**Kick-off: 90-degree mitred KF25 vacuum elbow**

Builders of pump stands and gauge lines keep asking us for an elbow that turns a KF25 line through a sharp right angle where a swept bend has no room. We'll make about 2,000 a year, in batches.

**Must fit**
- Both ports are KF25 to ISO 2861: rim 40 mm across and 3 mm thick, back at 15 degrees, recess 26.2 mm across and 2.5 mm deep, seal face Ra 0.8 µm or finer. The customer supplies centring ring (lip 26 mm across, 2 mm high), 5 mm O-ring and hinged clamp.
- Behind the conical back, nothing over 28 mm across until 15 mm from the port face, so that the clamp closes.
- Port face to the other port's axis: 50 mm ±0.5, the metric pattern that customers' lines are drawn to. Ports at 90 degrees ±0.5.

**Must do**
- Work from atmosphere down to 1e-8 mbar. Helium leakage below 1e-8 mbar l/s, and no pocket that feeds trapped gas into the vacuum.
- Pass at least 12 l/s of air in molecular flow, port to port.
- Carry air, nitrogen, argon and dry exhaust. No wet halogens.
- Stand bake-out at 150 °C.
- With one port clamped, take a 200 N hand push at the centre of the other, in any direction, without lasting bend.
- Weigh no more than 150 g, as it often hangs from a gauge port.
- Survive frequent opening and wiping with isopropanol. The outside must be smooth, and nothing may flake off in a clean room.

**Cost**
Aim for a factory cost under 20 euros, without ring and clamp.

**Means**
We have milling, turning, sheet work, tube bending, sawing, welding, polishing, cleaning and leak testing in house. Regular suppliers cover castings, forgings, brazing, plating, moulded seals and metal stock.

The designer's answer:

**What the elbow has to carry**

Air pressure is a small load. One bar on a 28 mm tube with a wall of 1.5 mm gives 0.1 × 14 / 1.5 = 0.9 MPa of hoop stress. The hand push is the real load. With one port clamped, 200 N at the centre of the other acts on a lever of about 68 mm, measured to the root of the clamped flange's cone, 4.6 mm behind the face: √(45.4² + 50²). That is 13.5 N m.

Leakage and trapped gas matter more than strength. I want few joints, each with one continuous seal on the vacuum side.

**One block, one casting or four pieces**

An elbow milled from solid has no welds. But it fills a box of 70 × 70 × 40 mm, which is 1.55 kg of steel for a part limited to 150 g. Over nine tenths would become chips, and the cost aim speaks against that.

A cast body would save metal, but 2,000 a year is a thin base for tooling, and porosity is a risk in a thin vacuum wall.

I choose two identical tube legs, cut at 45 degrees and welded together, with a turned flange on each. Stock tube provides most of the wall already to size, and there are only two part numbers.

**Choosing the tube between flow and mass**

The gas path is about 100 mm long. For air in molecular flow, a tube passes 12 d³/l litres a second, with d and l in centimetres, and the entrance acts as a second conductance in series, of 11.6 l/s per cm² of opening.

- One-inch tube with a 1.65 mm wall has a bore of 22.1 mm and passes about 10 l/s. It fails the 12 l/s target.
- 28 × 2 mm tube passes about 12.6 l/s, but the elbow would weigh about 164 g.
- 28 × 1 mm tube has a bore of 26 mm and passes about 16 l/s. But the gap at the mitre can reach 0.7 mm, over two thirds of that wall, and dressing the beads flush would thin it further.
- 28 × 1.5 mm tube has a bore of 25 mm. The tube alone gives 12 × 2.5³ / 10 = 19 l/s, and with the entrance about 14 l/s.

The last one wins. It also stays at the 28 mm that the clamp allows.

**Stainless 304 throughout**

Aluminium would be lighter, but its seal faces mark more easily, and these joints are opened often. Stainless needs no coating that could flake. The gases are dry and free of wet halogens, so 304 is enough and the dearer 316L isn't needed. I avoid free-cutting grades because they weld badly.

**Getting a flange onto a tube that is already as thick as allowed**

A socket 2 mm deep for the full 28 mm tube would reach past the cone and need a neck of at least 29 mm, even with a wall of 0.5 mm. That fouls the clamp zone. With the tube end turned down to a spigot of 27 mm, a socket would fit and the flange would locate itself. But the socket has to stay open to the air, through a gap of 0.2 mm round the tube behind each flange. The outside then isn't smooth, and the gap can hold polish or wash water. The tube would also hang on a lip only 0.5 mm thick, which I estimate to yield at about 30 N m.

So I turn each flange with a stub of the tube's own section, 28 mm outside and 25 mm in the bore, and butt weld it to the full tube. The stub ends 12 mm from the seal face. That puts the weld 9 mm behind the rim, where the torch can reach it and the heat stays off the seal face. The price is a jig, as the flange doesn't locate itself, and two more beads to dress.

**Welding right through the wall**

A weld round the outside of a socket would leave a crevice open to the vacuum, and it would release gas for hours. The stub is TIG welded from outside too, but right through the 1.5 mm wall, with 308L filler and argon in the bore, so no crevice is left on either side. The root lies 9.5 mm behind the recess floor, well clear of the centring ring. The outside bead lies in the clamp zone and is dressed flush at 28 mm.

The bending stress in the stub is small: 13.5 N m over a section modulus of 785 mm³ is about 17 MPa, against a yield of about 205 MPa for 304. The corner carries 10 N m, or 13 MPa. Its sharp turn raises that several times, still to be tested.

**The corner**

The mitre can't be reached from inside, so it is TIG welded from outside, right through the wall, with 308L filler and argon in the bore. The two walls are equal. The cut face is an ellipse 39.6 mm long, so if both cuts are off by 0.5 degrees the gap reaches 0.7 mm, just under half the wall, and filler can bridge it.

The bead is polished to a radius of 1 mm, hollow in the throat and round at the heel. At the heel that still leaves 1.7 mm of metal across the corner.

**Sawing and turning in batches**

The legs are cold sawn from stock tube with alternate square and mitre cuts, then tumbled. The square end is faced to length. A leg measures 38 mm on its axis from mitre to tube end.

The flanges are turned from bar. Seal face, rim, recess and bore are cut in one chucking, so they run true to each other. Soft jaws then grip the rim for cone and stub. The flange is 12 mm long with its stub. The inside corner of the recess has a 0.2 mm radius. With the edges broken, the seal face is flat from 26.6 to 39.4 mm, which leaves 3.2 mm on each side of the O-ring's 33 mm centre circle.

The metal we buy for the elbow is tube, bar and filler wire.

**Order of assembly**

1. Deburr and degrease all four pieces.
2. Jig the legs square, tack, purge and weld the mitre. This comes first, while nothing stands in front of the throat; the flange rims would narrow the way in to 38 mm.
3. Inspect the root and blend the bead.
4. Jig each flange true to its leg, with the seal face 50 mm from the other leg's axis. Tack it, purge, and weld stub to tube all round. Inspect the root and dress the bead flush.
5. Mask the seal faces, polish the outside, passivate, wash and dry.
6. Gauge, test with helium, cap and bag.

**Check against the brief**

- *KF25 ports:* met in the drawn sizes: rim 40 × 3 mm, back at 15 degrees, recess 26.2 × 2.5 mm. Ra 0.8 µm is to be measured.
- *Clamp zone:* met at nominal size. Stub and tube are drawn at the full 28 mm, so neither they nor the dressed weld may come out oversize; this is to be gauged.
- *50 mm and 90 degrees:* drawn at nominal. The tolerances depend on the jig and weld shrinkage, to be tested.
- *1e-8 mbar and helium leakage:* to be tested.
- *Trapped gas:* met by layout, provided all three welds are continuous and go right through the wall.
- *Flow of 12 l/s:* estimated at 14 l/s, to be tested.
- *Gases and 150 °C bake-out:* met for the elbow, which is bare 304 and welds. The customer's O-ring has to suit as well.
- *200 N push:* about 17 MPa at the stub and several times 13 MPa at the corner, against a yield of about 205 MPa, to be tested.
- *150 g:* met. 17.0 cm³ × 7.93 g/cm³ = 135 g.
- *Frequent opening, smooth outside:* met by layout. Bare polished steel wipes clean and has no coating to flake, and stub and tube meet flush at 28 mm, with no gap behind the flange. A dented seal face means a new elbow.
- *2,000 a year:* served by stock tube, bar and simple jigs, with no dies.
- *Under 20 euros:* not costed. Stock tube, 304 and identical legs serve it; the jig, the dressing and the longer piece of bar for the stub flanges don't.

The elbow has one weak spot that I accept: each joint has a single weld with no second barrier.

design.py (build123d, millimetres) builds the pieces and their assembly, and ends with product, the parts list, where each made piece names the folder of its shop programs. Its other words: bodies: what moves as one, the first standing still; joins: how the copies of a body hold; order: each copy with the way it comes from, and how far; yearly: how many are made in a year; spec: the ratings, loads, sizes and flows of such a product.

FILE: design.py
"""90-degree mitred KF25 vacuum elbow: two tube legs and two stub flanges, TIG welded and polished."""
from math import cos, hypot, radians, sin, tan

from build123d import *

MATERIAL = "stainless steel 304"
FINISH = "polished stainless steel"

# Elbow, of 28 x 1.5 tube
FACE_TO_AXIS = 50  # seal face to the other leg's axis
MITRE = 45
TUBE_D = 28
WALL = 1.5
BORE_D = TUBE_D - 2 * WALL
BLEND_R = 1  # the mitre weld, hollow in the throat and round at the heel; polished, not ground to a wider blend

# KF25 flange to ISO 2861: the recess takes the centring ring, the face its O-ring, the cone the clamp
FLANGE_D = 40
RIM_T = 3
RECESS_D = 26.2
RECESS_DEPTH = 2.5
CONE = 15  # back of the flange
FLANGE_L = 12  # with its stub, which keeps the butt weld clear of rim and seal face
STUB_D = TUBE_D  # flush with the tube, and the largest that the clamp allows
RIM_CHAMFER = 0.3
LEAD_IN = 0.2  # at the mouth of the recess
CORNER_R = 0.2  # inside corner of the recess
BORE_R = 0.2  # where the bore opens into the recess
ROOT_R = 0.4  # where the cone meets the stub

LEG_L = FACE_TO_AXIS - FLANGE_L  # on the axis
HEEL_L = TUBE_D / 2 * tan(radians(MITRE))  # the long side runs so far past the corner

LEAN = 9.7
CORNER_HEIGHT = hypot(TUBE_D / 2, HEEL_L * sin(radians(LEAN)))
REST = Location((0, 0, CORNER_HEIGHT), (1, 1, 0), -LEAN)
RIGHT = REST * Location(Plane((0, 0, 0), x_dir=(0, -1, 0), z_dir=(1, 0, 0)))
FRONT = REST * Location(Plane((0, 0, 0), x_dir=(1, 0, 0), z_dir=(0, -1, 0)))
RIGHT_PORT = Plane(RIGHT).offset(FACE_TO_AXIS)
FRONT_PORT = Plane(FRONT).offset(FACE_TO_AXIS)


def rings(part, diameter):
    """The round edges of that diameter, from back to front."""
    circles = part.edges().filter_by(GeomType.CIRCLE)
    return circles.filter_by(lambda edge: abs(2 * edge.radius - diameter) < 0.01).sort_by(Axis.Z)


def make_leg():
    """Tube along z. The mitre passes through the origin, with the throat toward +x."""
    mitre = Plane.XY.rotated((0, -MITRE, 0))
    # The tube's section on the mitre, at steps along the blend's arc
    turns = [radians(MITRE * step / 3) for step in range(4)]
    blend = [Plane(Pos(BLEND_R * (1 - cos(turn)), 0, BLEND_R * (1 - sin(turn))) * mitre.location) for turn in turns]
    with BuildPart() as leg:
        with BuildSketch(Plane.XY.offset(-HEEL_L)):
            Circle(TUBE_D / 2)
        extrude(amount=HEEL_L + LEG_L)
        # Mitre, with this leg's half of the blend that welding and polishing leave on the sawn edge
        split(bisect_by=blend[0])
        with BuildSketch(*blend):
            Ellipse(TUBE_D / 2 / cos(radians(MITRE)), TUBE_D / 2)
        loft()
        # Bore
        Hole(BORE_D / 2)
    return leg.part


def make_flange():
    """The seal face lies at z = 0 and looks up."""
    root_t = RIM_T + (FLANGE_D - STUB_D) / 2 * tan(radians(CONE))
    with BuildPart() as flange:
        # Disc with a conical back and a stub
        with BuildSketch(Plane.XZ) as section:
            Polygon((0, 0), (0, -FLANGE_L), (STUB_D / 2, -FLANGE_L), (STUB_D / 2, -root_t),
                    (FLANGE_D / 2, -RIM_T), (FLANGE_D / 2, 0), align=None)
            fillet(section.vertices().sort_by_distance((STUB_D / 2, -root_t)).first, ROOT_R)
            chamfer(section.vertices().group_by(Axis.X)[-1], RIM_CHAMFER)
        revolve(axis=Axis.Z)
        # Bore and recess
        CounterBoreHole(BORE_D / 2, RECESS_D / 2, RECESS_DEPTH)
        # Edges
        chamfer(rings(flange, RECESS_D).last, LEAD_IN)
        fillet(rings(flange, BORE_D).last, BORE_R)
        fillet(rings(flange, RECESS_D).first, CORNER_R)
    return flange.part


if __name__ == "__main__":
    leg, flange = make_leg(), make_flange()
    assembly = Compound(children=[
        RIGHT * leg,  # Tube leg-1
        FRONT * leg,  # Tube leg-2
        RIGHT_PORT.location * flange,  # Flange-1
        FRONT_PORT.location * flange,  # Flange-2
    ])

WELDMENT = ["Tube leg-1", "Tube leg-2", "Flange-1", "Flange-2"]
product = {
    "name": "90-degree mitred KF25 vacuum elbow",
    "yearly": 2000,
    "pieces": {
        "Tube leg": {"folder": "tube_leg", "material": MATERIAL, "finish": FINISH},
        "Flange": {"folder": "flange", "material": MATERIAL, "finish": FINISH},
    },
    "bodies": {"elbow": WELDMENT},
    "joins": [
        # TIG butt weld from outside, right through the wall, with 308L filler and argon in the bore
        ["Tube leg-1", "Tube leg-2", "weld"],
        # The same from stub to tube, dressed flush with both
        ["Flange-1", "Tube leg-1", "weld"],
        ["Flange-2", "Tube leg-2", "weld"],
    ],
    "order": [
        {"put": ["Tube leg-1"]},
        {"put": ["Tube leg-2"], "from": FRONT_PORT.z_dir, "travel": 40},
        {"put": ["Flange-1"], "from": RIGHT_PORT.z_dir, "travel": 20},
        {"put": ["Flange-2"], "from": FRONT_PORT.z_dir, "travel": 20},
    ],
    "spec": {
        "mates": [
            ["Flange-1", "KF25 flange", RIGHT_PORT.origin, RIGHT_PORT.z_dir],
            ["Flange-2", "KF25 flange", FRONT_PORT.origin, FRONT_PORT.z_dir],
        ],
        "vacuum": WELDMENT,
        "wetted": WELDMENT,
        "meets": ["air", "N2", "Ar"],
        # Ratings with FKM centring rings
        "mbar": 1e-8,
        "bar": 1,  # absolute
        "bake_c": 150,
        "range_c": [-20, 180],
        "grams": 135,
        "loads": [{"in": "Tube leg-1", "bar": 1}, {"in": "Tube leg-2", "bar": 1}],
        "flows": [{"of": "air", "bar": 1, "bore": 24,
                   "in": RIGHT_PORT.offset(-RECESS_DEPTH).origin, "out": FRONT_PORT.offset(-RECESS_DEPTH).origin}],
    },
}
